**Hand-over after the visit to the regional government's shared services office**

They run eleven administrative buildings. Clerks walk files and parcels between floors all day. They want an enclosed indoor delivery robot: a driving cabinet with separate tiers for goods, locked on the way and opened at the desk it is sent to. It will be a public tender, 200 robots a year for four years. Bids over €11,000 each are excluded, so works cost must stay near €5,500, with at most €40,000 for all tooling.

What they need:

- **Load:** three A4 document boxes, 250 wide, 330 deep and 160 mm high, kept apart. Two weigh up to 15 kg and one up to 10 kg, 40 kg in all.
- **Size:** at most 520 wide, 570 deep and 1,250 mm high, for their doors, lifts and seated staff. Whatever opens may reach at most 200 mm ahead of the body, as corridors are narrow.
- **Mass:** at most 70 kg empty.
- **Duty:** 10 hours at mixed use, then 8 hours at night to recharge by itself. At least 1 m/s on the level.
- **Floors:** smooth, 10 to 35 °C. Ramps of 1 in 12. Lift sills stand up to 5 mm high.
- **Safety:** an emergency stop to ISO 13850 within reach. It must notice table tops as well as legs. A hand caught as it closes may feel at most 75 N.
- **Breakdown:** staff must be able to push a dead robot aside without tools or power. A caretaker must reach the goods with the battery flat. Their technicians change batteries and fuses on site.

We have our own sheet metal, machining, plastics and assembly shops. Regular suppliers cover castings, mouldings, extrusions, rubber, printed parts, coatings, circuit boards and drives.

**Design reasoning**

**1. What the brief comes down to**

I expect about 55 kg empty and 95 kg loaded, and size the drive for 100 kg.

- Ramp of 1 in 12: 100 × 9.81 × 0.083 = 81 N, plus about 20 N of rolling drag, makes 101 N.
- Energy: 10 h at a mean of 60 W is 600 Wh.
- Tooling money: one injection mould for a cover of this size could use up the €40,000. That rules out moulded covers.

**2. One cavity behind two leaves**

A drawer must come out by the length of a 330 mm box, so it breaks the 200 mm limit. It also needs a drive and a lock for each tier. A single door across the front would swing about 390 mm ahead of the body. Two leaves halve that: the far corner lies 221 mm from the hinge axis, which is 43 mm behind the front, so they reach 178 mm.

The leaves close one cavity, 368 mm wide, with a floor and two shelves. The price is privacy: whoever opens the robot sees all three tiers.

**3. Keeping grip as the load changes**

Two driven wheels on a track of 380 mm steer the robot, and four casters carry the corners. Six wheels on a rigid chassis would leave a driven wheel hanging over a hollow. Sprung drive wheels keep nearly the same force while the robot goes from 55 to 95 kg, so grip runs short when it is needed.

Instead, each side has a rocker with the drive wheel 105 mm behind its pivot and the front caster ahead of it. Going forward, the caster touches the floor 60 mm ahead of the pivot. The drive wheel therefore takes 60/165 = 36 % of the pivot's load, whatever that load is. I estimate 280 N on both drive wheels when loaded, about 30 % of the weight.

- The rockers are 6061 aluminium plate, faced to 18 mm. They swing from −3.8° to 5.6° between rubber buffers, with a hydraulic damper on each tail.
- Both turn on one 16 mm stainless shaft across the base, which keeps the wheels parallel. Drive wheel and caster stand 73 and 51 mm outside the middle of the shaft's block. With about 140 and 245 N on them, its bending stress is (140 × 73 + 245 × 51) / 402 = 57 MPa.

**4. Wheel drive and brakes**

| | Needed | Available |
|---|---|---|
| Torque a wheel, on the ramp | 101 N × 0.07 m / 2 = 3.5 N m | 5.5 N m rated, 10 peak |
| Speed | 1 m/s | 164 rpm on 140 mm = 1.2 m/s |
| Holding on the ramp | 81 N | 2 × 6 / 0.07 = 171 N |

Bought hub motors need no gearbox or coupling, which helps the cost. Their spring-applied brakes close when power fails. Two twist-lock knobs in the rear wall free them by cable, so a dead robot can be pushed. The place to push is a handle across the rear, in the knobs' red. It is steel strip, 30 × 4 mm, on two screws of the lower rear panel, which go into the posts. With 100 N in the middle its bending stress is at most 100 × 336 / 4 / 80 = 105 MPa.

**5. Opening a leaf whose hinge has no room for a motor**

The hinge axis lies 12 mm inside the body's side, and a 32 mm gearmotor does not fit there. It stands on the roof plate and turns a 64 mm crank through a 3:1 belt. A bowed link pushes the leaf.

- The motor's 0.4 N m gives 1.2 N m at the crank. The drive is rated at 1.0 and limited to 1.15.
- With the leaf shut, the link's lever is 19.6 mm at the crank and 63 mm at the hinge. The leaf gets 1.0 / 0.0196 × 0.063 = 3.2 N m. Accelerating a leaf of about 2.5 kg takes under 0.1 N m.
- In the last 30° the limit drops to 0.45 N m. With the leaf almost shut, that leaves 1.4 N m to squeeze the foam and lift the latch. It is about 7 N at the free edge, and 58 N on a finger 25 mm from the hinge.
- A drop at 15° would come too late. The full 1.15 N m would act there on levers of 41 and 73 mm: 1.15 / 0.041 × 0.073 = 2.0 N m, or about 82 N on the same finger. At 30° the levers are 54 and 70 mm: 1.15 / 0.054 × 0.070 = 1.5 N m, or about 60 N.

A spring-thrown bolt locks each leaf, also when it is pushed shut without power. Pulls behind the upper rear panel release the bolts, and stay drawn when turned, which leaves both hands free for the leaves. A flush leaf gives no hold, so each door skin has a finger hole, 28 × 70 mm, which the door liner closes 22 mm behind the front. The doors carry no wires.

**6. Frame and shelves**

The shelves' load goes down through four aluminium posts, a 4 mm floor plate, four 25 mm steel pillars, a 6 mm aluminium deck and six standoffs to a 5 mm steel chassis. Aluminium plates above the chassis, and windows in chassis, deck and floor plate, keep the mass down.

The side liners are 1 mm steel, so slotted steel rails can be spot welded to them. Shelves are folded 2 mm aluminium and hook under their rear clips, so a load at the front edge cannot tip them. Guards leave 260 mm between their feet at the front for a 250 mm box. The tier with the least height is the top one, with 180 mm clear.

**7. Covers for 200 a year**

Only shapes curved in two directions get a hollow forming tool: head, base and sill, vacuum formed in ABS. The base's front half and rear hatch are cut from formings off the same tool. Side panels and door skins are 3 mm ABS sheet, cut and bent hot. From 10 to 35 °C a 350 mm panel grows by about 0.8 mm, so its hooks sit in long slots in the posts.

**8. Seeing, stopping and power**

A planar lidar looks out of a slit between base and cabinet, and sees legs. A depth camera beside it looks 39° up and down, for table tops. It loses a 720 mm top at 0.63 m from the nose. From 1.2 m/s at 1.2 m/s² the robot stops in 0.6 m, so braking must start before the top leaves the view.

The stop button works a two-channel safety relay. The motors brake first; after 1 s the drive loses torque and the brakes close.

The pack is 24 V, 30 Ah. At 85 % use it gives 612 Wh. Charging at 7 A takes 30 / 7 = 4.3 h plus the taper, through dock strips in front or a socket.

**9. Cables**

One trunk carries power, Ethernet and the stop circuit up between liner and side panel. Each brake cable lies in an upward bow, which gives slack for the rocker. Leads to the head and base covers have loops, so a cover can be lifted away and then unplugged.

**Making**

- Vacuum formed and routed: head, base, hatch, sill.
- Cut and hot bent: side panels, door skins, lenses.
- Cut and folded: side and door liners, shelves, floor pan, battery tray, lidar and hatch brackets, push handle.
- Cut from plate and finished by machining: chassis, deck, rockers, pivot blocks, door ribs.
- Sawn bar: posts, damper blocks. Turned: pillars, standoffs, cross shaft.
- Bought: hub motors, casters, dampers, gearmotors, latches, battery, computers, sensors, safety relay.

**Assembly**

1. Fit rear casters, cross shaft and rockers to the chassis, then front casters and dampers.
2. Add the base electronics and close the deck with lidar and camera.
3. Slide in the battery from the rear.
4. Bolt on the floor plate with posts and sill, then rear liner, floor pan, side liners and ceiling.
5. Build the roof with both door drives on a bench and screw it on. Hook in the shelves.
6. Hang the leaves and fit the bolts.
7. Fit head, side and rear panels, push handle, base shell and hatch.

For service, four screws free the hatch with the cabinet in place. Behind it are the fuses, the contactor and the battery in its drawer, which two more screws free, so technicians can change battery and fuses on site.

**Check against the brief**

| Target | Verdict |
|---|---|
| Three boxes, 40 kg | The boxes fit, the 10 kg one on top; shelves to be load tested |
| 520 × 570 × 1,250 mm | Met: 462 × 531 × 1,122 over skirt, handle, dust cap and stop button; with contact edges standing out 40 mm from the skirt, 482 + 2 × 40 = 562 deep |
| 200 mm ahead | Met: 178 mm |
| 70 kg empty | About 55 kg estimated; to be weighed |
| 10 h | Not shown: 10.2 h at an estimated 60 W, but the ratings give 41 W for electronics and lights and, for half the day, 20 W for brakes and 20 × 1.2 = 24 W for rolling: 63 W before losses, or 9.7 h. It needs a larger pack or thriftier computers; to be tested, with nothing in hand |
| Recharge by itself in 8 h | By itself missed, as a dock has still to be designed, and docking tested; time met by calculation: 4.3 h plus taper |
| 1 m/s | Met: 1.2 m/s, only over floor the camera has seen and with nobody near |
| Ramp 1 in 12 | Torque met; grip to be tested |
| 5 mm sill | Missed from standstill; to be tested rolling |
| 10 to 35 °C | Not shown: the electronics' heat in base and head has to be worked out for 35 °C |
| ISO 13850 stop | Missed as drawn: the red button needs a yellow background. Its height of 1.12 m is within the standard's 0.6 to 1.7 m; to be tested |
| Table tops | To be tested |
| 75 N at the doors | Not shown: the steady force is at most about 60 N, 25 mm from the hinge, but the blow of leaf and geared rotor comes on top. The closing speed must be worked out from their inertia; to be measured |
| Pushing a dead robot | To be tested: brake knobs and handle need no tools, but pushed at the head it may tip, see below |
| Goods with a flat battery | To be tested: the bolt pulls are behind four panel screws and stay drawn, and the leaves have finger holes; the force that turns the dead gearmotors has to be measured |
| €5,500 and €40,000 | Not costed; three forming tools, hot-bent sheet and bought hub motors serve it; parts and tools must be priced before release |

Weak spots:

- **Sills:** a 50 mm caster under about 245 N needs 0.75 × 245 = 184 N to climb 5 mm. Two need more than the wheels can grip, so the robot must arrive rolling. One that has stopped there backs off and takes a run. People wait at lifts, so 0.2 m/s has to be enough; if tests show that it isn't, the front casters must grow.
- **Grip:** climbing steadily takes a friction of at least 101 / 280 = 0.36, and more as the slope shifts weight to the rear casters. Pulling away there at 0.6 m/s² adds 100 × 0.6 = 60 N. A wet stone ramp may not give it; if so, the tyres need a compound with more grip.
- **Pushing:** a steady push of about 50 N at the head may lift the rear casters (estimate). The handle is therefore at half height, 549 mm up. Lifting them from there takes about 50 × 1,100 / 549 = 100 N, against some 20 N of rolling drag, and has to be tested. Braking also tips: it puts 95 × 1.2 = 114 N on the loaded robot's centre of gravity. Whether the rear casters stay down, also on a ramp, is to be worked out before release; if not, speed and braking must be cut.
- **Contact:** missed, as there is no bumper. Wheel current and the inertial unit report a touch. A pressure-sensitive edge at front and rear must work the safety relay as well. From 1.2 m/s that still takes 0.6 m, so near people the controller slows the robot to 0.2 m/s. It then stops in 0.2² / (2 × 1.2) = 0.017 m, which an edge 40 mm thick can give; the edge's force on a leg has to be tested. Anyone within 2 m counts as near: slowing takes 0.58 m and 0.83 s, in which a person walks 1.3 m. That uses 1.9 m before any delay of lidar and controller, so the 2 m must grow by 2.8 m for each second of it. In reverse the limit is 0.1 m/s, as the handle is only 7 mm short of where the rear edge's face will be; that stops in 0.1² / (2 × 1.2) = 0.004 m. The response of edge, relay and driver comes on top, and in reverse only 3 mm, or 0.03 s, is left for it. If they prove slower, the handle must become shallower.

**To do next**

The model that follows has neither contact edges nor a dock:

1. Before release, work out how the contact edges turn the corners, leave port, lights and brake knobs free, and lead into both channels of the safety relay.
2. Before release, design the dock. Its sprung strips must reach over the front edge to the contacts, 99 and 130 mm above the floor.
3. Before release, run a loaded base over a 5 mm sill at 0.2 m/s, as larger casters would change the rockers.

design.py (build123d, millimetres) builds the pieces and their assembly, and ends with product, the parts list, where each made piece names the folder of its shop programs. Its other words: bodies: what moves as one, the first standing still; joins: how the copies of a body hold; joints: a tree, each at 0 in the pose drawn; after: joints that move first; holds_by: the pair that keeps a setting, or hand, or load; stops: copies that meet at the end of a range; loops: pins that close a linkage; couples: gears, screws, belts and cables; rolls: how it runs on the floor; cables: drawn only; order: each copy with the way it comes from, and how far; show: about six seconds of the product at work; along: threaded on before the wire is fixed; bends: pressed aside as the other moves; carries: the load of its use; yearly: how many are made in a year; spec: the ratings, loads, sizes and flows of such a product; drives: what moves each axis; tools: tool points with their payload. Part 1 of 4:

FILE: design.py
"""Enclosed office delivery robot: a differential-drive base on two rockers, a cabinet with two powered leaves, and a control head."""
import math
from functools import cache

from build123d import *


# ---- body
WIDTH, DEPTH, FRONT_R, REAR_R = 460, 480, 55, 22
SIDE, END = WIDTH / 2, DEPTH / 2
WALL = 3
DRAFT = 1  # walls of the formed shells lean in
LEAN = math.tan(math.radians(DRAFT))
CORNER = (SIDE - FRONT_R, FRONT_R - END)
CLEAR = {3: 3.4, 4: 4.5, 5: 5.5, 6: 6.6, 8: 9}
FLOAT_HOLE, WASHER = 6, (12, 1)  # an M4 screw with a wide washer finds its thread 1 off in any direction
PILOT, PILOT_DEPTH = 2.3, 10  # for 2.9 tapping screws
SHEET, SHEET_R, LEAD_IN = 1, 1, 0.4

# ---- base covers
SKIRT_Z, BASE_TOP, BASE_BEVEL, BASE_FLARE = 33, 180, 19, 1.2
BASE_FRONT_R, BASE_REAR_R = 58, 28
MOUTH = (394, 421, -3.5)  # width, depth and middle of the opening in the base's top
MOUTH_R, MOUTH_NOTCH, MOUTH_NOTCH_X = (38, 20), (10, 4), 120
SEAM = (1, 0.5)  # width and depth of the engraved seams
PORT_SEAM, LED_STRIP = (130, 70, 13), (10, 3)
LENS_Z, LENS_H, LENS_LEG, LENS_T = 106, 12, 66, 2
GROOVE_Z, GROOVE_H, GROOVE_R, STRIP_END = 118, 12, 8, 195
GROOVE_END = 150  # the groove ends in the rear wall
HATCH_GAP, HATCH_HOLE, HATCH_HOLES = (1, 0.3), 4, ((6, 43), (37, 139))  # the gap below and above the groove; the seam runs on upward, so that the covers come off under the cabinet
BAND_Z, BAND_H = 106, 26
PORT_AT, PORT_SIZE = (5, 114), (122, 62, 12)
CONTACT_X, CONTACT_Z, CONTACT_SEAT = -22, (16, -15), (4.5, 8.5)
CONTACT, CONTACT_WINDOW, CONTACT_SCREWS, CONTACT_THREAD = (56, 9, 9), (63, 16), 36, 5.5
CONTACT_POST, POST_TAP, LUG, SPRING_WASHER = (8, 10), 8, (16, 0.8), (8, 0.8)  # each contact's terminal
SOCKET_AT, SOCKET_WINDOW, SOCKET_DEPTH = (35, 8), (36, 29), 8
SOCKET_HOLE = 16.2  # GX16 panel hole
SWITCH_AT, SWITCH_HOLE, SWITCH_FLATS = (-110, 145), 19.4, 16.3  # double-D hole of a 19 mm key switch in the rear wall
SONAR_AT, SONAR_HOLE = (170, 145), 16.2
CLEAT, CLEAT_HOLE, INSERT_D, INSERT_L, INSERT_FLANGE = (16, 30, 14), 9, 5.6, 8, (9.5, 1)
RELEASE_Z, RELEASE_HOLE, RELEASE_BORE, HATCH_SCREW_PITCH = 91, 23, 8.2, 42  # brake knobs and hatch screws in the rear wall
ANGLE_W, ANGLE_H, ANGLE_T, ANGLE_FRONT, ANGLE_SCREW = 60, 30, 3, 211, (18, 220)

# ---- chassis and deck
CHASSIS_Z, CHASSIS_T, DECK_Z, DECK_T, PLATE = 68, 5, 170, 6, 3
CHASSIS_TOP, DECK_TOP = CHASSIS_Z + CHASSIS_T, DECK_Z + DECK_T
CHASSIS_INSET, DECK_SIZE = 5, (410, 430)
WELL_X, BRIDGE = 124, (-121, -76)  # each rocker passes under a bridge of the chassis, between the caster's well and the wheel's
WHEEL_WELL = [(SIDE, BRIDGE[1]), (WELL_X, BRIDGE[1], 4), (WELL_X, -12, 4), (100, -12, 4), (100, 12, 4), (WELL_X, 12, 4), (WELL_X, 42, 4), (162, 42, 4), (162, 92, 4), (SIDE, 92)]
CASTER_WELL = [(WELL_X, BRIDGE[0], 4), (198, BRIDGE[0], 8), (198, -215, 12), (WELL_X, -215, 4)]
CHASSIS_WINDOW, DECK_WINDOW, FLOOR_WINDOW, WINDOW_Y = (120, 180), (190, 180), (190, 260), 100  # they save weight
STANDOFF_D, STANDOFF_THREAD, PILLAR_D, PILLAR_THREAD = 16, (6, 15), 25, (8, 16)
TRUNK_Y, TRUNK_X, GROMMET_HOLE = 157, (180, 191, 203), 24  # the trunk leans outward through deck, sill and floor
CASTER_X, CASTER_Y, CASTER_D, TRAIL, CASTER_PLATE, CASTER_HOLES, CASTER_T = 168, 185, 50, 20, 50, 36, 2.5
BATTERY, BATTERY_Y, TRAY_T, TRAY_WALL, TRAY_LIP = (150, 220, 80), 96, 2, 28, (90, 22)
BATTERY_Z, BATTERY_PLUG, PLUG_L = CHASSIS_TOP + TRAY_T, (-81, 94, 49), 20  # the middle of the socket's face, on the pack's left side
TRAY_SCREW, STRAP_SCREW, STRAP_W, PAD_T = (62, 223), (89, 20), 40, 3
LIDAR_Y, LIDAR_D, LIDAR_Z, LIDAR_BEAM, LIDAR_HOLES, LIDAR_SCREW = -175, 75, 143, 53, 40, (55, 15)
CAMERA, CAMERA_AT, CAMERA_HOLES, CAMERA_LEAD = (60, 16, 15), (94, -205), (36, 0), (94, -105)  # at the slit's mouth, where the bevels leave its view free, and under the lidar's beam
CLIFF_AT, CLIFF_OUT = (200, 217), 12  # in the four corners, ahead of each caster and outside it
DRIVER_AT, DRIVER_HOLES = (0, -72), (140, 60)
COMPUTER_AT, COMPUTER_HOLES = (0, -72), (142, 80)
IMU_AT, IMU_HOLES = (104, 110), (0, 38)
CONTACTOR_AT, FUSE_AT, EAR_HOLES = (-102, 110), (-102, 180), (0, 58)
RELAY_AT, RELAY_HOLES = (165, -86), (0, 110)
POWER_BOARD_AT, POWER_BOARD = (0, -170), (150, 90)
BOARD_T, BOARD_POST, BOARD_EDGE, CLINCH_HOLE = 1.6, 12, 4.5, 4.2

# ---- drive units: each rocker carries a drive wheel and a front caster, so that the wheels take about 30 % of the weight at any load
WHEEL_D, WHEEL_W, TRACK, AXLE_D, AXLE_FLATS = 140, 44, 380, 15, 12
AXLE_Z = WHEEL_D / 2
ARM_X, ARM_W, PIVOT, PIVOT_D, PIVOT_BUSH = 136, 18, (-105, 50), 16, 18
ARM_PLATE, BUSH_FLANGE, END_PLAY = 20, 1, 0.3  # arms and pivot brackets are faced to width, so that the plate's thickness doesn't set the play
ARM_FACE = ARM_X + ARM_W / 2
HUB_R, NOSE_H, PAD_SCREWS = 13, 18, (0, 30)
TAIL_Y, TAIL_Z, TAIL_T, CLAMP_PITCH, CAP_T, CLAMP_GAP = 52, 114, 9, 30, 10, 0.3
BRACKET, BRACKET_HOLES, BRACKET_THREAD, DOWEL_D, DOWEL_Y = (ARM_W, 64, 32), (0, 48), 16, 6, 14
BRACKET_X = ARM_X - ARM_W / 2 - BUSH_FLANGE - END_PLAY / 2 - BRACKET[0] / 2
BUFFER = (20, 30)
BRAKE_X, BRAKE_D, BRAKE_LEVER, BRAKE_LUG = (ARM_FACE + (TRACK - WHEEL_W) / 2) / 2, 76, 66, 27
BOW_Y, BOW_RISE = 120, 24  # the bow in each brake's Bowden cable is its slack for the rocker's swing
DAMPER_BLOCK, DAMPER_BLOCK_HOLES, DAMPER_D, DAMPER_STROKE, DAMPER_SHOULDER = (20, 40, 20), (0, 26), 15, 25, 20
TAIL_EYE, BLOCK_EYE = (80, TAIL_Z), (185, CHASSIS_TOP + DAMPER_BLOCK[2] / 2)
DAMPER_X, DAMPER_L = ARM_FACE + DAMPER_SHOULDER / 2, math.dist(TAIL_EYE, BLOCK_EYE)

# ---- waist and cabinet
SILL_Z, SILL_TOP, SILL_BEVEL = 203, 229.5, 14
NECK_X, NECK_REAR, NECK_FRONT, NECK_R, NECK_H = 208, 218, -170, 14, 22
NECK_RECESS, NECK_RECESS_Y = (12, 0.8), (-160, 198)
FLOOR_Z, FLOOR_T, ROOF_Z, PLATE_INSET = 226, 4, 957, 4.5
FLOOR_TOP, ROOF_TOP = FLOOR_Z + FLOOR_T, ROOF_Z + PLATE
POST, POST_R, REAR_POST_W, REAR_POST_END, POST_H = 20, 1.5, 30, 5, ROOF_Z - FLOOR_TOP
MID = FLOOR_TOP + POST_H / 2
CAVITY_X, JAMB_Y, BACK_Y = 184, -208, 216
POST_AT = (CAVITY_X + SHEET + POST / 2, JAMB_Y + SHEET + POST / 2)
POST_OUT = POST_AT[0] + POST / 2
REAR_POST_AT = (POST_OUT - REAR_POST_W / 2, BACK_Y + SHEET + POST / 2)
LINER_SCREW_Z, LINER_SCREW_X = (MID - 270, MID - 60, MID + 60, MID + 270), 198
BOSS_D, BOSS_H = 14, 20
PAN_TOP, PAN_T, PAN_SCREW_Y, PAN_SCREW_Z = 278, 2, (-100, 100), 250
PAN_X = CAVITY_X - 0.4  # room for the coats and the fold's tolerance
CEILING_Z, CEILING_FRONT, CEILING_LIP, CEILING_SCREW_Z = 921, -195, 16, 931
LAMP_Y, LAMP_HOLES = -165, 70
RAIL_Y, RAIL_Z, RAIL_H, RAIL_FACE, RAIL_DEPTH, RAIL_FLANGE = (-145, 190), 286, 628, 18, 8, 11
SLOT, SLOT_PITCH, SLOT_Z, SLOT_COUNT, SLOT_SCREW = (8, 12), 25, 308, 24, 18.5
CLIP_W, CLIP_T, CLIP_H, CLIP_LEDGE = 7.4, 2, 35.5, 16
SHELF_SLOTS, SHELF_X, SHELF_Y, SHELF_T, SHELF_LIP, SHELF_SEAT = (6, 15), 171.5, (-205, 211), 2, 18, 9
SHELF_WING, SHELF_HOOK = (181, -160), 12  # the wide front stops at the rails, so that the shelf goes in one way only
GUARD_X, GUARD_Y, GUARD_T, GUARD_H, GUARD_RETURN, GUARD_FOOT, GUARD_SCREW_Y = 166, (-190, 165), 6, 55, 28, 8, (-150, 0, 145)
MAT_T = 2
PANEL_FRONT, PANEL_END, PANEL_H, BELT_H = -185, 191, 351.5, 23
PANEL_BEVEL = 2.2  # inside the front edge, which the opening leaf clears by more than 2 mm
BELT_FRONT = PANEL_FRONT + 2
PANEL_SCREW_Z, PANEL_SCREW_X, BACK_SCREW_X = (MID - 330, MID - 44.5, MID + 44.5, MID + 330), 198, 182.5
HANDLE_AT, HANDLE_X, HANDLE_GAP, HANDLE_H, HANDLE_T = (BACK_SCREW_X, PANEL_SCREW_Z[1]), 168, 30, 30, 4  # on the lower rear panel's upper screws
BELT_LAP, BELT_CAP_T, BELT_CAP_Y = 12, 2, (-163, 183)
HOOK_Z, HOOK_T, HOOK_TONGUE, HOOK_SLOT, HOOK_RIB = (MID - 320, MID - 100, MID + 100, MID + 320), 8, (8, 10), (8.5, 24), 16
HOLDER_Z = (MID - 210, MID, MID + 210)
LINTEL_T, LINTEL_SCREWS = 12, ((-170, -222), (0, -222), (170, -222))
LINTEL_R, LINTEL_HOLE, LINTEL_HOLE_X, LINTEL_HOLE_WAYS = 53.5, (3.5, 4), 143, (-20, -31)

# ---- doors
HINGE, DOOR_OPEN, DOOR_GAP, DOOR_WRAP, DOOR_INNER = (218, -197), 110, 2, 85, -216
SKIN_H, STRIP_T, RIB_T, LINER_T = 346, 6, 8, 1.5
GRIP_X, GRIP = 38, (28, 70)  # the finger hole at each skin's middle height
DOOR_Z, DOOR_TOP = MID - STRIP_T / 2 - SKIN_H, MID + STRIP_T / 2 + SKIN_H
PIN_D, BUSH_D, KNUCKLE_R, KNUCKLE_H, BOSS_R, HINGE_PLAY = 6, 8, 6.5, 48, 7, 0.5
SLEEVE_D, SLEEVE_WALL = 12, 2.5
BLOCK_H, BLOCK_X, BLOCK_Y, BLOCK_SCREWS, BLOCK_THREAD, SINK_D = 47.5, 182, -219.5, ((188, -227), (199, -225)), 10, 9
HINGE_Z = (DOOR_Z + RIB_T + BLOCK_H + HINGE_PLAY + 1, MID + STRIP_T / 2 + RIB_T + HINGE_PLAY + 1, DOOR_TOP - RIB_T - BLOCK_H - KNUCKLE_H - 1)
SLEEVE_LOW = MID - STRIP_T / 2 - RIB_T - (HINGE_Z[0] + KNUCKLE_H + 1)
SLEEVE_HIGH = HINGE_Z[2] - 1 - HINGE_PLAY - (HINGE_Z[1] + KNUCKLE_H + 1)
LEAF_T, LEAF_X, HINGE_SCREW_X, HINGE_SCREW_Z = 5, 193.5, 199, (10, 38)
RIB_SCREW_X, RIB_TIE_X, RIB_HOLE_Y = (30, 160), (45, 145), -228.5
SPAR_X, SPAR_T, SPAR_END = (9, 170), 5, 4
SEAL_X, SEAL_W, SEAL_T, SEAL_H = 186.5, 6, 5, CEILING_Z - DOOR_Z - 2
LAND_T = 4.5  # under the foam, which the shut leaf squeezes by 30 %; it stops rattles and light, and is no water seal

# ---- door drives
LINK_EAR, EAR_R, LATCH_EAR = (145, -205), 9, (17, 70, -190)
BOLT_AT, BOLT, BOLT_BEVEL, BOLT_BITE, BOLT_STROKE, BOLT_SLOT = (30, -201), 10, (9, 5), 6, 10, (13, 11.5)
STRIKE_DEPTH, STRIKE_ANGLE, STRIKE_R = 2.5, 30, 1  # the ramp that leads the bolt onto the ear; its ends run out round this radius
CRANK_AT, CRANK_L, CRANK_TIP, LINK_L, LINK_BOW, LINK_W, LINK_T = (60, -125), 64, 8, 176, 16, 14, 4
CRANK_Z, CRANK_T, SHAFT_D, BEARING = DOOR_TOP - RIB_T, 8, 8, (8, 22, 7)
BEARING_SEAT = BEARING[1] + 0.03  # F7, for retaining compound
HOUSING_ENDS, HOUSING_D, HOUSING_FLANGE, HOUSING_PCD, HOUSING_BORE = (-12, 15), 28, (46, 5), 37, 19
BELT_PITCH, BELT_TEETH, BELT_W, BELT_SPAN, BELT_WAY = 3, (60, 20), 9, 103.2, 60  # HTD 330-3M-9
PITCH_LINE, TOOTH, BELT_T = 0.38, (1.9, 1.2), 1.2
BIG_PULLEY, SMALL_PULLEY = (teeth * BELT_PITCH / math.pi - 2 * PITCH_LINE for teeth in BELT_TEETH)
PULLEY_H, HUB_H, PULLEY_HUBS, SPACER = 13, 7, (28, 18), (12, 8.1, 2)
PULLEY_Z, SLEEVE_L = ROOF_Z + HOUSING_ENDS[1] + SPACER[2], HOUSING_ENDS[1] - HOUSING_ENDS[0] - 2 * BEARING[2]
SHUT_SENSOR, SENSOR_R, SENSOR_LAG = (60, -195), 50, 7  # the shut leaf's aluminium ear covers one, 1.5 off of its assured 2.4; the other sees the crank just before its stop
MOTOR, MOTOR_PILOT, MOTOR_PCD, MOTOR_SHAFT_L, MOTOR_FLAT = (32, 72), 16, 26, 20, 14  # 32 mm planetary gearmotor
MOUNT_W, MOUNT_LEG, MOUNT_SCREW, MOUNT_T, BELT_SET = 40, 22, 33, 2, 6
MOTOR_Z = PULLEY_Z + PULLEY_H + HUB_H + 3 + MOUNT_T
DOOR_STOP_D, DOOR_STOP_H, DOOR_STOP_SET, STOP_SLEEVE = 16, 21, 4, (22, 15.5, 10)  # the rubber sleeve is stretched over its stop
DOOR_STOP_AT = (BOLT_AT[0], LATCH_EAR[2] + DOOR_STOP_D / 2)
PULLS = ((-48, 227), (-70, 227))  # the bolts' hand releases hang behind the upper rear panel
DOOR_BOARD_AT, DOOR_BOARD = (40, 100), (150, 90)
PLAYER_AT, PLAYER_HOLES = (-125, 105), (70, 122)
ROOF_CABLE_HOLE = (0, 25)

# ---- head
HEAD_Z, HEAD_TOP, BROW_Z, SLOPE, CREST_R, HEAD_BEVEL = 957.5, 1105, 1023, 20, 110, (6.5, 15)
TRAY_SIZE, TRAY_Y, TRAY_DEPTH, TRAY_R = (380, 146), 141, 30, 28
SCREEN_AT, WINDOW, BORDER, BORDER_R = 99, (220, 136), 9, 10
HEAD_SEAM, HEAD_SEAM_Y = 12, (-182, 216)  # below the top, along each side
HEAD_SLOT_Z, HEAD_SLOT_H, HEAD_SLOT_R, HEAD_SLOT_END = 982, 20, 6.5, (170, 180)
SCREEN, SCREEN_BOSS = (240, 155, 19), (131, 45)  # the module behind the window
WINDOW_R, BRACKET_T, GASKET_T, RING_T = 2.2, 2, 1.5, 2
SPEAKER_AT, SPEAKER_FIELD, SPEAKER_PITCH, SPEAKER_HOLE = (168, 66), (78, 68), 9.6, 2
STOP_Y, STOP_HOLE, STOP_TRAVEL = 48, 16.2, 3
HEAD_CLEAT_Y = (-130, 0, 115)
DESK = Plane((0, -END, BROW_Z), x_dir=(1, 0, 0), z_dir=(0, -math.sin(math.radians(SLOPE)), math.cos(math.radians(SLOPE))))


# ---- patterns and places worked out from the sizes

def pairs(*points):
    return [(side * x, y) for side in (1, -1) for x, y in points]


def grid(at, pitch):
    return sorted({(at[0] + i * pitch[0] / 2, at[1] + j * pitch[1] / 2) for i in (-1, 1) for j in (-1, 1)})


def polar(at, radius, angle):
    return at[0] + radius * math.cos(math.radians(angle)), at[1] + radius * math.sin(math.radians(angle))


def bearing_to(a, b):
    return math.degrees(math.atan2(b[1] - a[1], b[0] - a[0]))


def board_holes(size, at=(0, 0)):
    return grid(at, (size[0] - 2 * BOARD_EDGE, size[1] - 2 * BOARD_EDGE))


def crank_angle(opened):
    """The crank's direction with the leaf opened so far, from the triangle of crank, link and ear."""
    ear = polar(HINGE, math.dist(HINGE, LINK_EAR), bearing_to(HINGE, LINK_EAR) + opened)
    span = math.dist(CRANK_AT, ear)
    return bearing_to(CRANK_AT, ear) + math.degrees(math.acos((span ** 2 + CRANK_L ** 2 - LINK_L ** 2) / (2 * span * CRANK_L)))


def swing(face, buffer):
    """The rocker's angle at which a face of its tail meets a buffer's rear edge, from the heights of both."""
    y, z = TAIL_Y + BUFFER[0] / 2 - PIVOT[0], buffer - PIVOT[1]
    return math.trunc(10 * math.degrees(math.acos((face - PIVOT[1]) / math.hypot(y, z)) - math.atan2(y, z))) / 10


def damper_run(angle):
    """How far the damper is drawn out with the rocker turned so far."""
    return math.dist(BLOCK_EYE, polar(PIVOT, math.dist(PIVOT, TAIL_EYE), bearing_to(PIVOT, TAIL_EYE) + angle)) - DAMPER_L


def base_inset(z):
    """How far the inside of the base shell lies within the body's plan at height z."""
    return WALL - BASE_FLARE + (z - SKIRT_Z) * LEAN


def rear_wall(z):
    """On the outside of the base's rear wall at height z: x to the right, z out of the robot."""
    return Plane((0, END + WALL - base_inset(z), z), x_dir=(1, 0, 0), z_dir=(0, 1, LEAN))


CRANK_SHUT, CRANK_OPEN = crank_angle(0), crank_angle(DOOR_OPEN)
CRANK_PIN, MOTOR_AT = polar(CRANK_AT, CRANK_L, CRANK_SHUT), polar(CRANK_AT, BELT_SPAN, BELT_WAY)
SENSORS = pairs(SHUT_SENSOR, polar(CRANK_AT, SENSOR_R, CRANK_OPEN - SENSOR_LAG))
OPEN_STOP_AT = polar(polar(CRANK_AT, CRANK_L, CRANK_OPEN), CRANK_TIP + STOP_SLEEVE[0] / 2, CRANK_OPEN - 85)
HOUSING_SCREWS = [polar((0, 0), HOUSING_PCD / 2, angle) for angle in (90, 210, 330)]
ROOF_HOUSING_SCREWS = [(cx + x, cy + y) for cx, cy in pairs(CRANK_AT) for x, y in HOUSING_SCREWS]
MOTOR_HOLES = [polar((0, 0), MOTOR_PCD / 2, angle) for angle in (45, 135, 225, 315)]
MOUNT_SCREWS = pairs(*(polar(MOTOR_AT, MOUNT_SCREW, BELT_WAY + turn) for turn in (-90, 90)))
BOLT_SCREWS = [p for at in pairs(BOLT_AT) for p in grid(at, (34, 0))]
CASTERS = pairs((CASTER_X, -CASTER_Y), (CASTER_X, CASTER_Y))
CASTER_SCREWS = [p for at in CASTERS for p in grid(at, (CASTER_HOLES, CASTER_HOLES))]
STANDOFFS = pairs((105, -150), (105, -35), (180, 125))
SWING = swing(TAIL_Z, CHASSIS_TOP + BUFFER[1]), swing(TAIL_Z + TAIL_T, DECK_Z - BUFFER[1])
TAILS, CLIFFS = pairs((ARM_X, TAIL_Y)), pairs((CLIFF_AT[0], -CLIFF_AT[1]), CLIFF_AT)
DAMPER_BLOCKS = pairs((ARM_FACE - DAMPER_BLOCK[0] / 2, BLOCK_EYE[0]))
DAMPER_BLOCK_SCREWS = [p for at in DAMPER_BLOCKS for p in grid(at, DAMPER_BLOCK_HOLES)]
ANGLE_SCREWS = [(x + u, y) for x, _ in pairs((BRAKE_X, 0)) for u, y in pairs(ANGLE_SCREW)]
RELEASES, HATCH_SCREWS = pairs((BRAKE_X, RELEASE_Z)), pairs(*grid((BRAKE_X, RELEASE_Z), (HATCH_SCREW_PITCH, 0)))
PILLARS = pairs((168, -155), (168, 187))
SILL_BOSSES = pairs((120, -130), (120, 170))
POSTS = pairs(POST_AT, (REAR_POST_AT[0] + REAR_POST_END, REAR_POST_AT[1]))
BRACKET_SCREWS, DOWELS = pairs(*grid((BRACKET_X, PIVOT[0]), BRACKET_HOLES)), pairs((BRACKET_X, PIVOT[0] + DOWEL_Y))
TRAY_SCREWS, STRAP_SCREWS = pairs(TRAY_SCREW), pairs(STRAP_SCREW)
CHASSIS_M5 = [p for p in CASTER_SCREWS if p[1] > 0] + TRAY_SCREWS + STRAP_SCREWS + TAILS + ANGLE_SCREWS
BOARD_POSTS = board_holes(POWER_BOARD, POWER_BOARD_AT), board_holes(DOOR_BOARD, DOOR_BOARD_AT)
LIDAR_SCREWS = grid((0, LIDAR_Y), [2 * v for v in LIDAR_SCREW])
UNIT_SCREWS = grid(DRIVER_AT, DRIVER_HOLES) + grid(IMU_AT, IMU_HOLES) + grid(CONTACTOR_AT, EAR_HOLES) + grid(FUSE_AT, EAR_HOLES)
DECK_SCREWS = LIDAR_SCREWS + grid(COMPUTER_AT, COMPUTER_HOLES) + grid(RELAY_AT, RELAY_HOLES)
CLEAT_Z, HEAD_CLEAT_Z = CHASSIS_TOP + INSERT_FLANGE[1], ROOF_TOP + INSERT_FLANGE[1]
CLEAT_X, CLEAT_Y = SIDE - base_inset(CLEAT_Z) - CLEAT_HOLE, END - base_inset(CLEAT_Z) - CLEAT_HOLE
SHELL_CLEATS = [(CLEAT_X, -108, 0), (-CLEAT_X, -108, 180), (105, -CLEAT_Y, -90), (-105, -CLEAT_Y, -90)]
HATCH_CLEATS = [(CLEAT_X, 115, 0), (-CLEAT_X, 115, 180)]  # runners on the chassis, without inserts
HEAD_CLEAT_X = SIDE - WALL - (HEAD_CLEAT_Z - HEAD_Z) * LEAN - CLEAT_HOLE
HEAD_CLEATS = [(side * HEAD_CLEAT_X, y, 90 - 90 * side) for side in (1, -1) for y in HEAD_CLEAT_Y]
SHELF_TOPS = [SLOT_Z + k * SLOT_PITCH + CLIP_H + SHELF_SEAT for k in SHELF_SLOTS]
RAIL_X = CAVITY_X - RAIL_DEPTH
SPEAKER_HOLES = [(side * SPEAKER_AT[0] + i * SPEAKER_PITCH / 2, SPEAKER_AT[1] + j * SPEAKER_PITCH / 2)
                 for side in (-1, 1) for j in range(-7, 8) for i in range(-8, 9)[::1 if j % 2 else -1]
                 if (i + j) % 2 and abs(i * SPEAKER_PITCH / SPEAKER_FIELD[0]) ** 5 + abs(j * SPEAKER_PITCH / SPEAKER_FIELD[1]) ** 5 <= 1]
# On the inside of the base's front wall: x to the right, y up, z out of the robot.
PORT = Plane((PORT_AT[0], base_inset(PORT_AT[1]) - END, PORT_AT[1]), x_dir=(1, 0, 0), z_dir=(0, -1, LEAN))
REAR_WALL, ANGLE_FACE = rear_wall(SWITCH_AT[1]), rear_wall(RELEASE_Z).offset(-WALL)
HEAD_LENS_INSET, REAR_LENS_INSET = WALL + (HEAD_SLOT_Z + LENS_H + 3 - HEAD_Z) * LEAN, base_inset(BAND_Z + BAND_H)
# Plugs of the two boards, from each board's middle.
POWER_PLUGS = {"supply": (-57, 36), "drive": (-41, 37), "brakes": (-26, 37), "safety": (-10, 37), "trunk": (6, 36), "hatch": (26, 37), "cliffs": (49, 37),
               "dock": (-53, -35), "socket": (-28, -35), "lights": (10, -39), "lidar": (24, -39), "computer": (48, -39)}
DOOR_PLUGS = {"supply": (56, 36), "lights": (38, 37), "player": (-58, 36), "lamp": (0, -38), "right motor": (56, -38), "left motor": (-56, -38),
              "right bolt": (14, -38), "left bolt": (-15, -38), "right switches": (34, -38), "left switches": (-35, -38)}


# ---- sketches that several pieces share

def plan(inset=0.0, front=FRONT_R, rear=REAR_R):
    """The body from above, moved in all round."""
    with BuildSketch() as outline:
        Rectangle(WIDTH - 2 * inset, DEPTH - 2 * inset)
        fillet(outline.vertices().group_by(Axis.Y)[0], front - inset)
        fillet(outline.vertices().group_by(Axis.Y)[-1], rear - inset)
    return outline.sketch


def rounded(corners, plane=Plane.XY):
    """A polygon of corners (x, y) or (x, y, radius)."""
    ring = [c[:2] for c in corners]
    if sum(a[0] * b[1] - b[0] * a[1] for a, b in zip(ring, ring[1:] + ring[:1])) < 0:
        ring.reverse()
    with BuildSketch(plane) as outline:
        Polygon(*ring, align=None)
        for x, y, radius in (c for c in corners if len(c) == 3):
            fillet(outline.vertices().sort_by_distance((x, y, 0))[0], radius)
    return outline.sketch


def folded(line, t, radius, plane=Plane.XY):
    """The section of a sheet that lies to the left of a line with sharp corners, bent to an inner radius."""
    ways = [(Vector(b) - Vector(a)).normalized() for a, b in zip(line, line[1:])]
    left = [Vector(-w.Y, w.X) * t for w in ways]
    near, far = [line[0]], [tuple(Vector(line[0]) + left[0])[:2]]
    for k, corner in enumerate(line[1:-1]):
        turns_left = ways[k].cross(ways[k + 1]).Z > 0
        near.append((*corner, radius + t * turns_left))
        mitre = (left[k] + left[k + 1]) / (1 + ways[k].dot(ways[k + 1]))
        far.append((*tuple(Vector(corner) + mitre)[:2], radius + t * (not turns_left)))
    return rounded(near + [line[-1], tuple(Vector(line[-1]) + left[-1])[:2]] + far[::-1], plane)


def dots(d, points, plane=Plane.XY):
    with BuildSketch(plane) as circles:
        with Locations(*points):
            Circle(d / 2)
    return circles.sketch


def across(y):
    """The plane of x and z at y; it looks to the front."""
    return Plane.XZ.offset(-y)


def mouths(part, *diameters):
    """The round edges of these diameters."""
    return [e for e in part.edges().filter_by(GeomType.CIRCLE) if e.is_closed and any(abs(2 * e.radius - d) < 0.001 for d in diameters)]


CUT = Mode.SUBTRACT
UP = (Align.CENTER, Align.CENTER, Align.MIN)
DOWN = (Align.CENTER, Align.CENTER, Align.MAX)


# ---- head

@cache
def head_form(wall=0, foot=0):
    """The head as a solid; with a wall, the room inside it, which runs on below the rim by foot."""
    rise = math.tan(math.radians(SLOPE))
    brow, top = BROW_Z - wall / math.cos(math.radians(SLOPE)), HEAD_TOP - wall
    with BuildPart() as head:
        extrude(plan(wall - foot * LEAN).moved(Pos(0, 0, HEAD_Z - foot)), HEAD_TOP - HEAD_Z + foot + 10, taper=DRAFT)
        side_view = [(-END - 20, HEAD_Z - 20), (END + 20, HEAD_Z - 20), (END + 20, top), ((top - brow) / rise - END, top, CREST_R - wall), (-END - 20, brow - 20 * rise)]
        extrude(rounded(side_view, Plane.YZ), WIDTH, both=True, mode=Mode.INTERSECT)
        crown = [f for f in head.faces() if f.normal_at().Z > 0.5]
        rim = [e for f in crown for e in f.edges() if abs(e.center().X) > 1 or abs(e.center().Y) > END - 20]
        chamfer(rim, *(leg * (1 - wall * 0.053) for leg in HEAD_BEVEL))  # the bevel is shorter on the inside
        walls = [f for f in head.faces() if abs(f.normal_at().Z) < 0.1]
        fillet([e for f in walls for e in f.edges() if e.center().Z > BROW_Z - 20 and abs(e.tangent_at().Z) < 0.6], 6 - wall)
        with BuildSketch(Plane.XY.offset(HEAD_TOP)):
            with Locations((0, TRAY_Y)):
                RectangleRounded(TRAY_SIZE[0] + 2 * wall, TRAY_SIZE[1] + 2 * wall, TRAY_R + wall)
        extrude(amount=-TRAY_DEPTH - wall, taper=8, mode=CUT)
        for z, radius in ((top - TRAY_DEPTH, 8 + wall), (top, 6 - wall)):
            level = head.edges().filter_by_position(Axis.Z, z - 0.01, z + 0.01)
            fillet([e for e in level if abs(e.center().X) < TRAY_SIZE[0] / 2 + 6 and abs(e.center().Y - TRAY_Y) < TRAY_SIZE[1] / 2 + 6], radius)
    return head.part


def head_seam():
    """The seam's line on the head's side, as corners (y, z): up the slope and over the crest."""
    rise = math.tan(math.radians(SLOPE))
    brow, top = BROW_Z - HEAD_SEAM / math.cos(math.radians(SLOPE)), HEAD_TOP - HEAD_SEAM
    return (HEAD_SEAM_Y[0], brow + (HEAD_SEAM_Y[0] + END) * rise), ((top - brow) / rise - END, top), (HEAD_SEAM_Y[1], top)


def head_slot():
    """The light slot round a rear corner, from its end on the side wall (x along y) or the rear wall."""
    with BuildSketch() as slot:
        RectangleRounded(100, HEAD_SLOT_H, HEAD_SLOT_R, align=(Align.MIN, Align.CENTER))
    return slot.sketch


@cache
def make_head_shell():
    with BuildPart() as shell:
        add(head_form())
        add(head_form(WALL, 5), mode=CUT)
        with BuildSketch(DESK):
            with Locations((0, SCREEN_AT)):
                RectangleRounded(*WINDOW, WINDOW_R)
        extrude(amount=2 * WALL, both=True, mode=CUT)
        with BuildSketch(DESK):
            with Locations((0, SCREEN_AT)):
                RectangleRounded(WINDOW[0] + 2 * BORDER, WINDOW[1] + 2 * BORDER, BORDER_R)
        extrude(amount=-SEAM[1], mode=CUT)
        for side in (1, -1):
            with BuildSketch(Plane((side * (SIDE + HEAD_Z * LEAN), 0, 0), x_dir=(0, 1, 0), z_dir=(1, 0, side * LEAN))):
                with BuildLine():
                    FilletPolyline(*[(y, z * math.hypot(1, LEAN)) for y, z in head_seam()], radius=CREST_R - HEAD_SEAM)
                    offset(amount=SEAM[0] / 2)
                make_face()
            extrude(amount=SEAM[1], both=True, mode=CUT)
            extrude(head_slot().moved(Plane.YZ.offset(side * (SIDE - REAR_R - 2)).location * Pos(HEAD_SLOT_END[1], HEAD_SLOT_Z)), side * REAR_R * 2, mode=CUT)
            extrude(head_slot().moved(across(END - REAR_R - 2).location * Pos(side * HEAD_SLOT_END[0], HEAD_SLOT_Z) * Rot(0, 0, 90 - 90 * side)), -REAR_R * 2, mode=CUT)
        extrude(dots(SPEAKER_HOLE, SPEAKER_HOLES, DESK), 2 * WALL, both=True, mode=CUT)
        extrude(dots(STOP_HOLE, [(0, STOP_Y)], Plane.XY.offset(HEAD_TOP)), 2 * WALL, both=True, mode=CUT)
    return shell.part


@cache
def make_head_lens():
    inset, (x, y) = HEAD_LENS_INSET, HEAD_SLOT_END
    with BuildPart() as lens:
        extrude(folded([(SIDE - inset, y - 8), (SIDE - inset, END - inset), (x - 8, END - inset)], LENS_T, REAR_R - inset - LENS_T), LENS_H + 3, both=True)
    return lens.part


CLEAT_SECTION = [(CLEAT_HOLE - CLEAT[0], 0), (CLEAT_HOLE, 0), (CLEAT_HOLE - CLEAT[2] * LEAN, CLEAT[2]), (CLEAT_HOLE - CLEAT[0], CLEAT[2])]


@cache
def make_cleat():
    """Bonded to a drafted wall in a fixture that copies the plate's holes; its insert's flange bears on the plate, so that no plastic is clamped"""
    with BuildPart() as cleat:
        extrude(rounded(CLEAT_SECTION, Plane.XZ), CLEAT[1] / 2, both=True)
        Hole(INSERT_D / 2)
    return cleat.part


@cache
def make_boss():
    """Bonded inside the sill and beside the screen"""
    with BuildPart() as boss:
        Cylinder(BOSS_D / 2, BOSS_H, align=UP)
        Hole(PILOT / 2)
    return boss.part


@cache
def make_screen_bracket():
    with BuildPart() as bracket:
        with BuildSketch():
            RectangleRounded(2 * SCREEN_BOSS[0] + 16, 2 * SCREEN_BOSS[1] + 16, 6)
            RectangleRounded(190, 60, 8, mode=CUT)
            with GridLocations(2 * SCREEN_BOSS[0], 2 * SCREEN_BOSS[1], 2, 2):
                Circle(CLEAR[3] / 2, mode=CUT)
        extrude(amount=BRACKET_T)
    return bracket.part


@cache
def make_screen_gasket():
    with BuildPart() as gasket:
        with BuildSketch():
            RectangleRounded(*SCREEN[:2], 3)
            RectangleRounded(WINDOW[0] + 2, WINDOW[1] + 2, 2, mode=CUT)
        extrude(amount=GASKET_T)
    return gasket.part


@cache
def make_speaker_ring():
    with BuildPart() as ring:
        with BuildSketch():
            Circle(27)
            Circle(22, mode=CUT)
        extrude(amount=RING_T)
    return ring.part


# ---- base covers

@cache
def base_form(wall=0, foot=0):
    """The base as a solid; with a wall, the room inside it."""
    outline = plan(wall - BASE_FLARE - foot * LEAN, BASE_FRONT_R - BASE_FLARE, BASE_REAR_R - BASE_FLARE)
    with BuildPart() as base:
        extrude(outline.moved(Pos(0, 0, SKIRT_Z - foot)), BASE_TOP - wall - SKIRT_Z + foot, taper=DRAFT)
        chamfer(base.edges().group_by(Axis.Z)[-1], BASE_BEVEL - wall * (2 - math.sqrt(2)))
        fillet([e for e in base.edges() if e.bounding_box().size.Z < 0.1 and e.center().Z > SKIRT_Z + 1], 6 - wall)
    return base.part


def mouth():
    x, front, rear = MOUTH[0] / 2, MOUTH[2] - MOUTH[1] / 2, MOUTH[2] + MOUTH[1] / 2
    return rounded([(-x, front, MOUTH_R[0]), (x, front, MOUTH_R[0]), (x, rear, MOUTH_R[1]), (-x, rear, MOUTH_R[1])])


def port_windows():
    """Openings for the two contacts and the socket, in the port's coordinates."""
    with BuildSketch() as windows:
        with Locations(*[(CONTACT_X, z) for z in CONTACT_Z]):
            RectangleRounded(*CONTACT_WINDOW, 6)
        with Locations(SOCKET_AT):
            RectangleRounded(*SOCKET_WINDOW, 4)
    return windows.sketch


LENS_CENTRE = (SIDE + BASE_FLARE - BASE_FRONT_R, BASE_FRONT_R - BASE_FLARE - END)
LENS_END = (LENS_CENTRE[0] - LENS_LEG, LENS_CENTRE[1] + LENS_LEG)


MOUTH_FRONT, GROOVE_TOP = MOUTH[2] - MOUTH[1] / 2, GROOVE_Z + GROOVE_H / 2


@cache
def base_skin():
    """Both halves of the base's cover; each slides off by itself, with the cabinet in place."""
    with BuildPart() as skin:
        add(base_form())
        add(base_form(WALL, 5), mode=CUT)
        extrude(mouth().moved(Pos(0, 0, BASE_TOP)), 2 * WALL, both=True, mode=CUT)
    return skin.part


def mouth_notches():
    with BuildSketch() as notches:
        with Locations(*pairs((MOUTH_NOTCH_X, MOUTH_FRONT))):
            RectangleRounded(MOUTH_NOTCH[0], 2 * MOUTH_NOTCH[1], 3.2)
    return notches.sketch


def port_seam():
    with BuildSketch() as seam:
        for grow, mode in ((SEAM[0], Mode.ADD), (-SEAM[0], CUT)):
            RectangleRounded(PORT_SEAM[0] + grow, PORT_SEAM[1] + grow, PORT_SEAM[2] + grow / 2, mode=mode)
    return seam.sketch


SIDE_SEAM_X = SIDE + WALL - base_inset(LENS_Z)


@cache
def make_base_shell():
    """The front half."""
    with BuildPart() as shell:
        add(base_skin())
        rear = [(0, 0), (DEPTH, 0), (DEPTH, 2 * BASE_TOP), (GROOVE_R, 2 * BASE_TOP), (GROOVE_R, GROOVE_TOP - GROOVE_R), (0, GROOVE_TOP - GROOVE_R)]
        extrude(rounded(rear, Plane.YZ), WIDTH, both=True, mode=CUT)
        extrude(dots(2 * GROOVE_R, [(GROOVE_R, GROOVE_TOP - GROOVE_R)], Plane.YZ), WIDTH, both=True, mode=CUT)
        extrude(mouth_notches().moved(Pos(0, 0, BASE_TOP)), -WALL - 1, mode=CUT)
        with Locations((0, MOUTH_FRONT, BASE_TOP)):
            Box(SEAM[0], 2 * BASE_BEVEL, 2 * SEAM[1], mode=CUT)
        # light slots round the two front corners
        for side in (1, -1):
            with BuildSketch(across(LENS_CENTRE[1])):
                with Locations((side * (LENS_END[0] + SIDE / 2), LENS_Z)):
                    SlotOverall(SIDE, LENS_H)
            extrude(amount=FRONT_R + 10, mode=CUT)
            with BuildSketch(Plane.YZ.offset(side * LENS_CENTRE[0])):
                with Locations((LENS_END[1] - SIDE / 2, LENS_Z)):
                    SlotOverall(SIDE, LENS_H)
            extrude(amount=side * (FRONT_R + 10), mode=CUT)
        extrude(port_windows().moved(across(-END).location * Pos(*PORT_AT)), 10, both=True, mode=CUT)
        # seams round the port, and along each side from the light slot to the hatch
        extrude(port_seam().moved(PORT.offset(WALL).location), SEAM[1], both=True, mode=CUT)
        with Locations(*[(x, y, LENS_Z) for x, y in pairs((SIDE_SEAM_X, LENS_END[1] / 2))]):
            Box(2 * SEAM[1], LENS_H - LENS_END[1], SEAM[0], mode=CUT)
    return shell.part


def double_d(d, flats):
    with BuildSketch() as hole:
        Circle(d / 2)
        Rectangle(flats, d, mode=Mode.INTERSECT)
    return hole.sketch


@cache
def make_hatch():
    """The rear half; four screws from behind free it, and it slides off over the brake knobs to show battery, fuses and contactor."""
    low, high, foot = HATCH_GAP[0], GROOVE_R + HATCH_GAP[1], GROOVE_Z - GROOVE_H / 2
    with BuildPart() as hatch:
        add(base_skin())
        extrude(rounded([(-DEPTH, 0), (low, 0), (low, foot), (high, foot), (high, 2 * BASE_TOP), (-DEPTH, 2 * BASE_TOP)], Plane.YZ), WIDTH, both=True, mode=CUT)
        with BuildSketch(across(0)):
            with Locations(*pairs((GROOVE_END + SIDE / 2, GROOVE_Z))):
                SlotOverall(SIDE, GROOVE_H)
        extrude(amount=-DEPTH, mode=CUT)
        extrude(dots(HATCH_HOLE, HATCH_HOLES, Plane.YZ), WIDTH, both=True, mode=CUT)
        extrude(double_d(SWITCH_HOLE, SWITCH_FLATS).moved(across(END).location * Pos(*SWITCH_AT)), 10, both=True, mode=CUT)
        for d, points in ((SONAR_HOLE, pairs(SONAR_AT)), (RELEASE_HOLE, RELEASES), (FLOAT_HOLE, HATCH_SCREWS)):
            extrude(dots(d, points, across(END)), 10, both=True, mode=CUT)
    return hatch.part


ANGLE_HOLES = grid((0, 0), (HATCH_SCREW_PITCH, 0))


@cache
def make_hatch_bracket():
    """An angle on the chassis' rear edge; it leans with the hatch, takes two of its screws and carries a brake's knob"""
    heel, top = [(END - base_inset(z), z) for z in (CHASSIS_TOP, CHASSIS_TOP + ANGLE_H)]
    with BuildPart() as bracket:
        extrude(folded([(ANGLE_FRONT, CHASSIS_TOP), heel, top], ANGLE_T, ANGLE_T, Plane.YZ), ANGLE_W / 2, both=True)
        extrude(dots(CLEAR[5], pairs(ANGLE_SCREW), Plane.XY.offset(CHASSIS_TOP)), ANGLE_T, mode=CUT)
        for d, points in ((4, ANGLE_HOLES), (RELEASE_BORE, [(0, 0)])):
            extrude(dots(d, points, ANGLE_FACE), ANGLE_T + 1, both=True, mode=CUT)
    return bracket.part


@cache
def make_corner_lens():
    """About the corner's centre; it lies behind the light slot."""
    outer, leg = BASE_FRONT_R - BASE_FLARE - base_inset(LENS_Z + LENS_H), LENS_LEG + 8
    with BuildPart() as lens:
        extrude(folded([(-leg, -outer), (outer, -outer), (outer, leg)], LENS_T, outer - LENS_T), LENS_H, both=True)
    return lens.part


@cache
def make_rear_lens():
    inset = REAR_LENS_INSET
    x, y = SIDE - inset, END - inset
    with BuildPart() as lens:
        extrude(folded([(x, STRIP_END), (x, y), (-x, y), (-x, STRIP_END)], LENS_T, BASE_REAR_R - BASE_FLARE - inset - LENS_T), BAND_H)
    return lens.part


@cache
def make_base_strip():
    """Closes the hatch's groove from behind, and laps the front half as a tongue."""
    with BuildPart() as strip:
        Box(STRIP_END + 9, BAND_H, LENS_T, align=UP)
    return strip.part


POST_HOLE = CONTACT_POST[0] + 0.6


@cache
def make_port_insert():
    with BuildPart() as insert:
        with BuildSketch():
            RectangleRounded(*PORT_SIZE[:2], 5)
        extrude(amount=-PORT_SIZE[2])
        with BuildSketch():
            with Locations((CONTACT_X, CONTACT_Z[0])):
                SlotOverall(CONTACT[0] + 0.4, CONTACT[1] + 0.4)
        extrude(amount=-CONTACT_SEAT[0], mode=CUT)
        with BuildSketch():
            with Locations((CONTACT_X, CONTACT_Z[1])):
                RectangleRounded(*CONTACT_WINDOW, 6)
        extrude(amount=-CONTACT_SEAT[1], mode=CUT)
        with BuildSketch():
            with Locations(SOCKET_AT):
                RectangleRounded(*SOCKET_WINDOW, 4)
        extrude(amount=-SOCKET_DEPTH, mode=CUT)
        with Locations(*[p for z in CONTACT_Z for p in grid((CONTACT_X, z), (CONTACT_SCREWS, 0))]):
            Hole(CLEAR[3] / 2)
        with Locations(*[(CONTACT_X, z) for z in CONTACT_Z]):
            Hole(POST_HOLE / 2)
        with Locations(SOCKET_AT):
            Hole(SOCKET_HOLE / 2)
    return insert.part


@cache
def make_contact():
    """Its post stands through the port insert, and the lead's lug is screwed to that, metal on metal; the two M3 screws only hold it."""
    with BuildPart() as contact:
        with BuildSketch():
            SlotOverall(*CONTACT[:2])
        extrude(amount=CONTACT[2])
        chamfer(contact.edges().group_by(Axis.Z)[-1], 1)
        extrude(dots(3, grid((0, 0), (CONTACT_SCREWS, 0))), CONTACT_THREAD, mode=CUT)
        extrude(dots(2.5, grid((0, 0), (CONTACT_SCREWS, 0))), CONTACT_THREAD + 1, mode=CUT)
        Cylinder(CONTACT_POST[0] / 2, CONTACT_POST[1], align=DOWN)
        extrude(dots(4, [(0, 0)], Plane.XY.offset(-CONTACT_POST[1])), POST_TAP, mode=CUT)
        extrude(dots(3.3, [(0, 0)], Plane.XY.offset(-CONTACT_POST[1])), POST_TAP + 1.4, mode=CUT)
    return contact.part

# ---- waist

@cache
def sill_form(wall=0, foot=0):
    """The sill as a solid; with a wall, the room inside it."""
    with BuildPart() as sill:
        extrude(plan(wall - foot * LEAN).moved(Pos(0, 0, SILL_TOP + foot)), SILL_Z + wall - SILL_TOP - foot, taper=DRAFT)
        chamfer(sill.edges().group_by(Axis.Z)[0], SILL_BEVEL - wall * (2 - math.sqrt(2)))
        fillet([e for e in sill.edges() if e.bounding_box().size.Z < 0.1 and e.center().Z < SILL_TOP - 1], 6 - wall)
    return sill.part


def sill_seam(side):
    """The ends (x, z) of the seam's floor across the bevel, behind a front corner."""
    heel, z = SIDE - (SILL_TOP - SILL_Z) * LEAN - SILL_BEVEL, SILL_Z + SEAM[1] * math.sqrt(2)
    return [(side * (heel + run), z + run) for run in (-1, SILL_BEVEL + 1)]


@cache
def make_sill():
    with BuildPart() as sill:
        add(sill_form())
        add(sill_form(WALL, 5), mode=CUT)
        extrude(dots(PILLAR_D + 2, PILLARS, Plane.XY.offset(SILL_Z)), 2 * WALL, both=True, mode=CUT)
        extrude(dots(GROMMET_HOLE + 2, [(TRUNK_X[1], TRUNK_Y)], Plane.XY.offset(SILL_Z)), 2 * WALL, both=True, mode=CUT)
        for low, high in (sill_seam(1), sill_seam(-1)):
            extrude(rounded([low, high, (high[0], low[1])], across(BELT_FRONT)), SEAM[0] / 2, both=True, mode=CUT)
    return sill.part


def neck_blank():
    with BuildPart() as blank:
        extrude(folded([(NECK_X, NECK_FRONT), (NECK_X, NECK_REAR), (-NECK_X, NECK_REAR), (-NECK_X, NECK_FRONT)], WALL, NECK_R), NECK_H)
    return blank.part


@cache
def make_neck():
    """Closes the waist behind the lidar's field."""
    with BuildPart() as neck:
        add(neck_blank())
        with BuildSketch(Plane.YZ.offset(NECK_X), Plane.YZ.offset(-NECK_X)):
            with Locations((sum(NECK_RECESS_Y) / 2, NECK_H / 2)):
                SlotOverall(NECK_RECESS_Y[1] - NECK_RECESS_Y[0], NECK_RECESS[0])
        extrude(amount=NECK_RECESS[1], both=True, mode=CUT)
    return neck.part


def spacer(d, length, thread, deep):
    """A round bar with a blind thread in each end."""
    with BuildPart() as bar:
        Cylinder(d / 2, length, align=UP)
        chamfer(bar.edges().filter_by(GeomType.CIRCLE), 0.5)
        for plane in (Plane.XY, Plane((0, 0, length), z_dir=(0, 0, -1))):
            extrude(dots(thread, [(0, 0)], plane), deep, mode=CUT)
            extrude(dots({6: 5, 8: 6.8}[thread], [(0, 0)], plane), deep + 3, mode=CUT)
    return bar.part


@cache
def make_pillar():
    return spacer(PILLAR_D, FLOOR_Z - DECK_TOP, *PILLAR_THREAD)


@cache
def make_standoff():
    return spacer(STANDOFF_D, DECK_Z - CHASSIS_TOP, *STANDOFF_THREAD)


# ---- chassis

DOWEL_HOLE = DOWEL_D + 0.05


@cache
def make_chassis():
    with BuildPart() as chassis:
        with BuildSketch():
            add(plan(CHASSIS_INSET, FRONT_R + 2, REAR_R + 5))
            with Locations((0, WINDOW_Y)):
                RectangleRounded(*CHASSIS_WINDOW, 15, mode=CUT)
            for side in (1, -1):
                for well in (WHEEL_WELL, CASTER_WELL):
                    add(rounded([(side * c[0], *c[1:]) for c in well]), mode=CUT)
            for d, points in ((CLEAR[6], STANDOFFS + BRACKET_SCREWS), (FLOAT_HOLE, [c[:2] for c in SHELL_CLEATS]), (CLEAR[5], DAMPER_BLOCK_SCREWS),
                              (5, CHASSIS_M5), (4, UNIT_SCREWS), (8, CLIFFS), (DOWEL_HOLE, DOWELS), (CLINCH_HOLE, BOARD_POSTS[0])):
                add(dots(d, points), mode=CUT)
        extrude(amount=CHASSIS_T)
    return chassis.part


@cache
def make_deck():
    with BuildPart() as deck:
        with BuildSketch():
            x, y = DECK_SIZE[0] / 2, DECK_SIZE[1] / 2
            notch, relief = LIDAR_D / 2 + 3, SWITCH_AT[0]
            add(rounded([(-x, -y, 36), (-notch, -y, 2), (-notch, LIDAR_Y + notch, 30), (notch, LIDAR_Y + notch, 30), (notch, -y, 2), (x, -y, 36), (x, y, 8),
                         (relief + 18, y, 2), (relief + 18, y - 20, 4), (relief - 18, y - 20, 4), (relief - 18, y, 2), (-x, y, 8)]))
            for d, points in ((CLEAR[6], STANDOFFS), (CLEAR[8], PILLARS), (5, TAILS), (GROMMET_HOLE, [(TRUNK_X[0], TRUNK_Y), CAMERA_LEAD]),
                              (4, DECK_SCREWS), (CLEAR[3], grid(CAMERA_AT, CAMERA_HOLES))):
                add(dots(d, points), mode=CUT)
            with Locations((0, WINDOW_Y - 10)):
                RectangleRounded(*DECK_WINDOW, 15, mode=CUT)
        extrude(amount=DECK_T)
    return deck.part


@cache
def make_battery_tray():
    """A drawer: its front slides under the strap, and two screws hold its rear ears."""
    x, floor, (lip_w, lip_h) = BATTERY[0] / 2 + 1 + TRAY_T, CHASSIS_TOP, TRAY_LIP
    front, rear = (BATTERY_Y + way * (BATTERY[1] / 2 + 1 + TRAY_T) for way in (-1, 1))
    with BuildPart() as tray:
        extrude(folded([(-x, floor + TRAY_WALL), (-x, floor), (x, floor), (x, floor + TRAY_WALL)], TRAY_T, TRAY_T, across(front + 8)), TRAY_SCREW[1] + 1 - front, dir=(0, 1, 0))
        with Locations((0, rear - 8, floor)):
            Box(lip_w + 6, 40, TRAY_T, align=(Align.CENTER, Align.MIN, Align.MIN), mode=CUT)
        extrude(folded([(front, floor + lip_h), (front, floor), (rear, floor), (rear, floor + lip_h)], TRAY_T, TRAY_T, Plane.YZ), lip_w / 2, both=True)
        extrude(dots(CLEAR[5], TRAY_SCREWS, Plane.XY.offset(floor)), TRAY_T, mode=CUT)
    return tray.part


STRAP_Z = BATTERY_Z + BATTERY[2] + PAD_T - 1


@cache
def make_battery_strap():
    x, flange = BATTERY[0] / 2 + 5, STRAP_SCREW[0] + 8
    with BuildPart() as strap:
        extrude(folded([(-flange, CHASSIS_TOP), (-x, CHASSIS_TOP), (-x, STRAP_Z), (x, STRAP_Z), (x, CHASSIS_TOP), (flange, CHASSIS_TOP)], TRAY_T, TRAY_T, Plane.XZ), STRAP_W / 2, both=True)
        extrude(dots(CLEAR[5], pairs((STRAP_SCREW[0], 0)), Plane.XY.offset(CHASSIS_TOP)), TRAY_T, mode=CUT)
    return strap.part


@cache
def make_battery_pad():
    with BuildPart() as pad:
        Box(BATTERY[0] - 20, STRAP_W - 4, PAD_T, align=UP)
    return pad.part


@cache
def make_lidar_bracket():
    x, flange, floor, top = LIDAR_D / 2 + 4, LIDAR_SCREW[0] + 8, LIDAR_Z - TRAY_T, DECK_Z - TRAY_T
    with BuildPart() as bracket:
        extrude(folded([(-flange, top), (-x, top), (-x, floor), (x, floor), (x, top), (flange, top)], TRAY_T, TRAY_T, Plane.XZ), 27, both=True)
        extrude(dots(CLEAR[4], grid((0, 0), [2 * v for v in LIDAR_SCREW]), Plane.XY.offset(top)), TRAY_T, mode=CUT)
        extrude(dots(CLEAR[3], grid((0, 0), (LIDAR_HOLES, LIDAR_HOLES)), Plane.XY.offset(floor)), TRAY_T, mode=CUT)
    return bracket.part


def bare_board(size):
    with BuildPart() as board:
        with BuildSketch():
            Rectangle(*size)
            with Locations(*board_holes(size)):
                Circle(1.6, mode=CUT)
        extrude(amount=BOARD_T)
    return board.part


@cache
def make_power_board():
    return bare_board(POWER_BOARD)


@cache
def make_door_board():
    return bare_board(DOOR_BOARD)


# ---- rockers

ARM_FOOT = AXLE_Z - AXLE_FLATS / 2 + CLAMP_GAP
CLAMP_SCREW_DEPTH, NOSE_SCREWS = 16, grid((0, -CASTER_Y), PAD_SCREWS)


def arm_blank(width):
    """The nose lies on the caster's pad, the hub under the chassis' bridge, and the tail between two buffers, with the damper's eye at its end."""
    low, high, top, nose = PIVOT[1] - HUB_R, PIVOT[1] + HUB_R, TAIL_Z + TAIL_T, CHASSIS_TOP + NOSE_H
    front, heel = -CASTER_Y - CASTER_PLATE / 2, CASTER_PLATE / 2 + 2 - CASTER_Y
    eye, end, keel = TAIL_EYE[0], TAIL_EYE[0] + TAIL_T, TAIL_Z - TAIL_T
    side_view = [(front, CHASSIS_TOP), (heel, CHASSIS_TOP, 4), (BRIDGE[0] - 6, low, 20), (BRIDGE[1] + 6, low, 20), (-27, ARM_FOOT, 6), (24, ARM_FOOT, 4), (28, TAIL_Z, 8),
                 (eye - 14, TAIL_Z, 4), (eye - 7, keel, 6), (end, keel, 8), (end, top, 8),
                 (14, top, 30), (BRIDGE[1] + 10, high, 12), (BRIDGE[0] - 6, high, 12), (heel + 5, nose, 12), (front, nose, 4)]
    with BuildPart() as blank:
        extrude(rounded(side_view, Plane.YZ), width / 2, both=True)
    return blank.part


def axle_seat():
    """Seen along the axle; it is open below."""
    y, roof = AXLE_D / 2 + 0.1, AXLE_Z + AXLE_FLATS / 2
    return rounded([(-y, ARM_FOOT - 8, 3.2), (y, ARM_FOOT - 8, 3.2), (y, roof, 3.2), (-y, roof, 3.2)], Plane.YZ)


@cache
def make_arm():
    with BuildPart() as arm:
        add(arm_blank(ARM_W))
        extrude(axle_seat(), ARM_W, both=True, mode=CUT)
        extrude(dots(PIVOT_BUSH, [PIVOT], Plane.YZ), ARM_W, both=True, mode=CUT)
        chamfer(mouths(arm, PIVOT_BUSH), LEAD_IN)
        extrude(dots(6, [TAIL_EYE], Plane.YZ), ARM_W, both=True, mode=CUT)
        extrude(dots(6, grid((0, 0), (0, CLAMP_PITCH)), Plane.XY.offset(ARM_FOOT)), CLAMP_SCREW_DEPTH, mode=CUT)
        extrude(dots(5, grid((0, 0), (0, CLAMP_PITCH)), Plane.XY.offset(ARM_FOOT)), CLAMP_SCREW_DEPTH + 3, mode=CUT)
        extrude(dots(6, NOSE_SCREWS, Plane.XY.offset(CHASSIS_TOP)), NOSE_H, mode=CUT)
    return arm.part


@cache
def make_axle_cap():
    """Squeezes the axle's flats into the arm."""
    with BuildPart() as cap:
        with BuildSketch():
            RectangleRounded(ARM_W, CLAMP_PITCH + 18, 3)
            with GridLocations(0, CLAMP_PITCH, 1, 2):
                Circle(CLEAR[6] / 2, mode=CUT)
        extrude(amount=CAP_T)
    return cap.part


PAD_HOLES = grid((0, 0), (CASTER_HOLES, CASTER_HOLES))
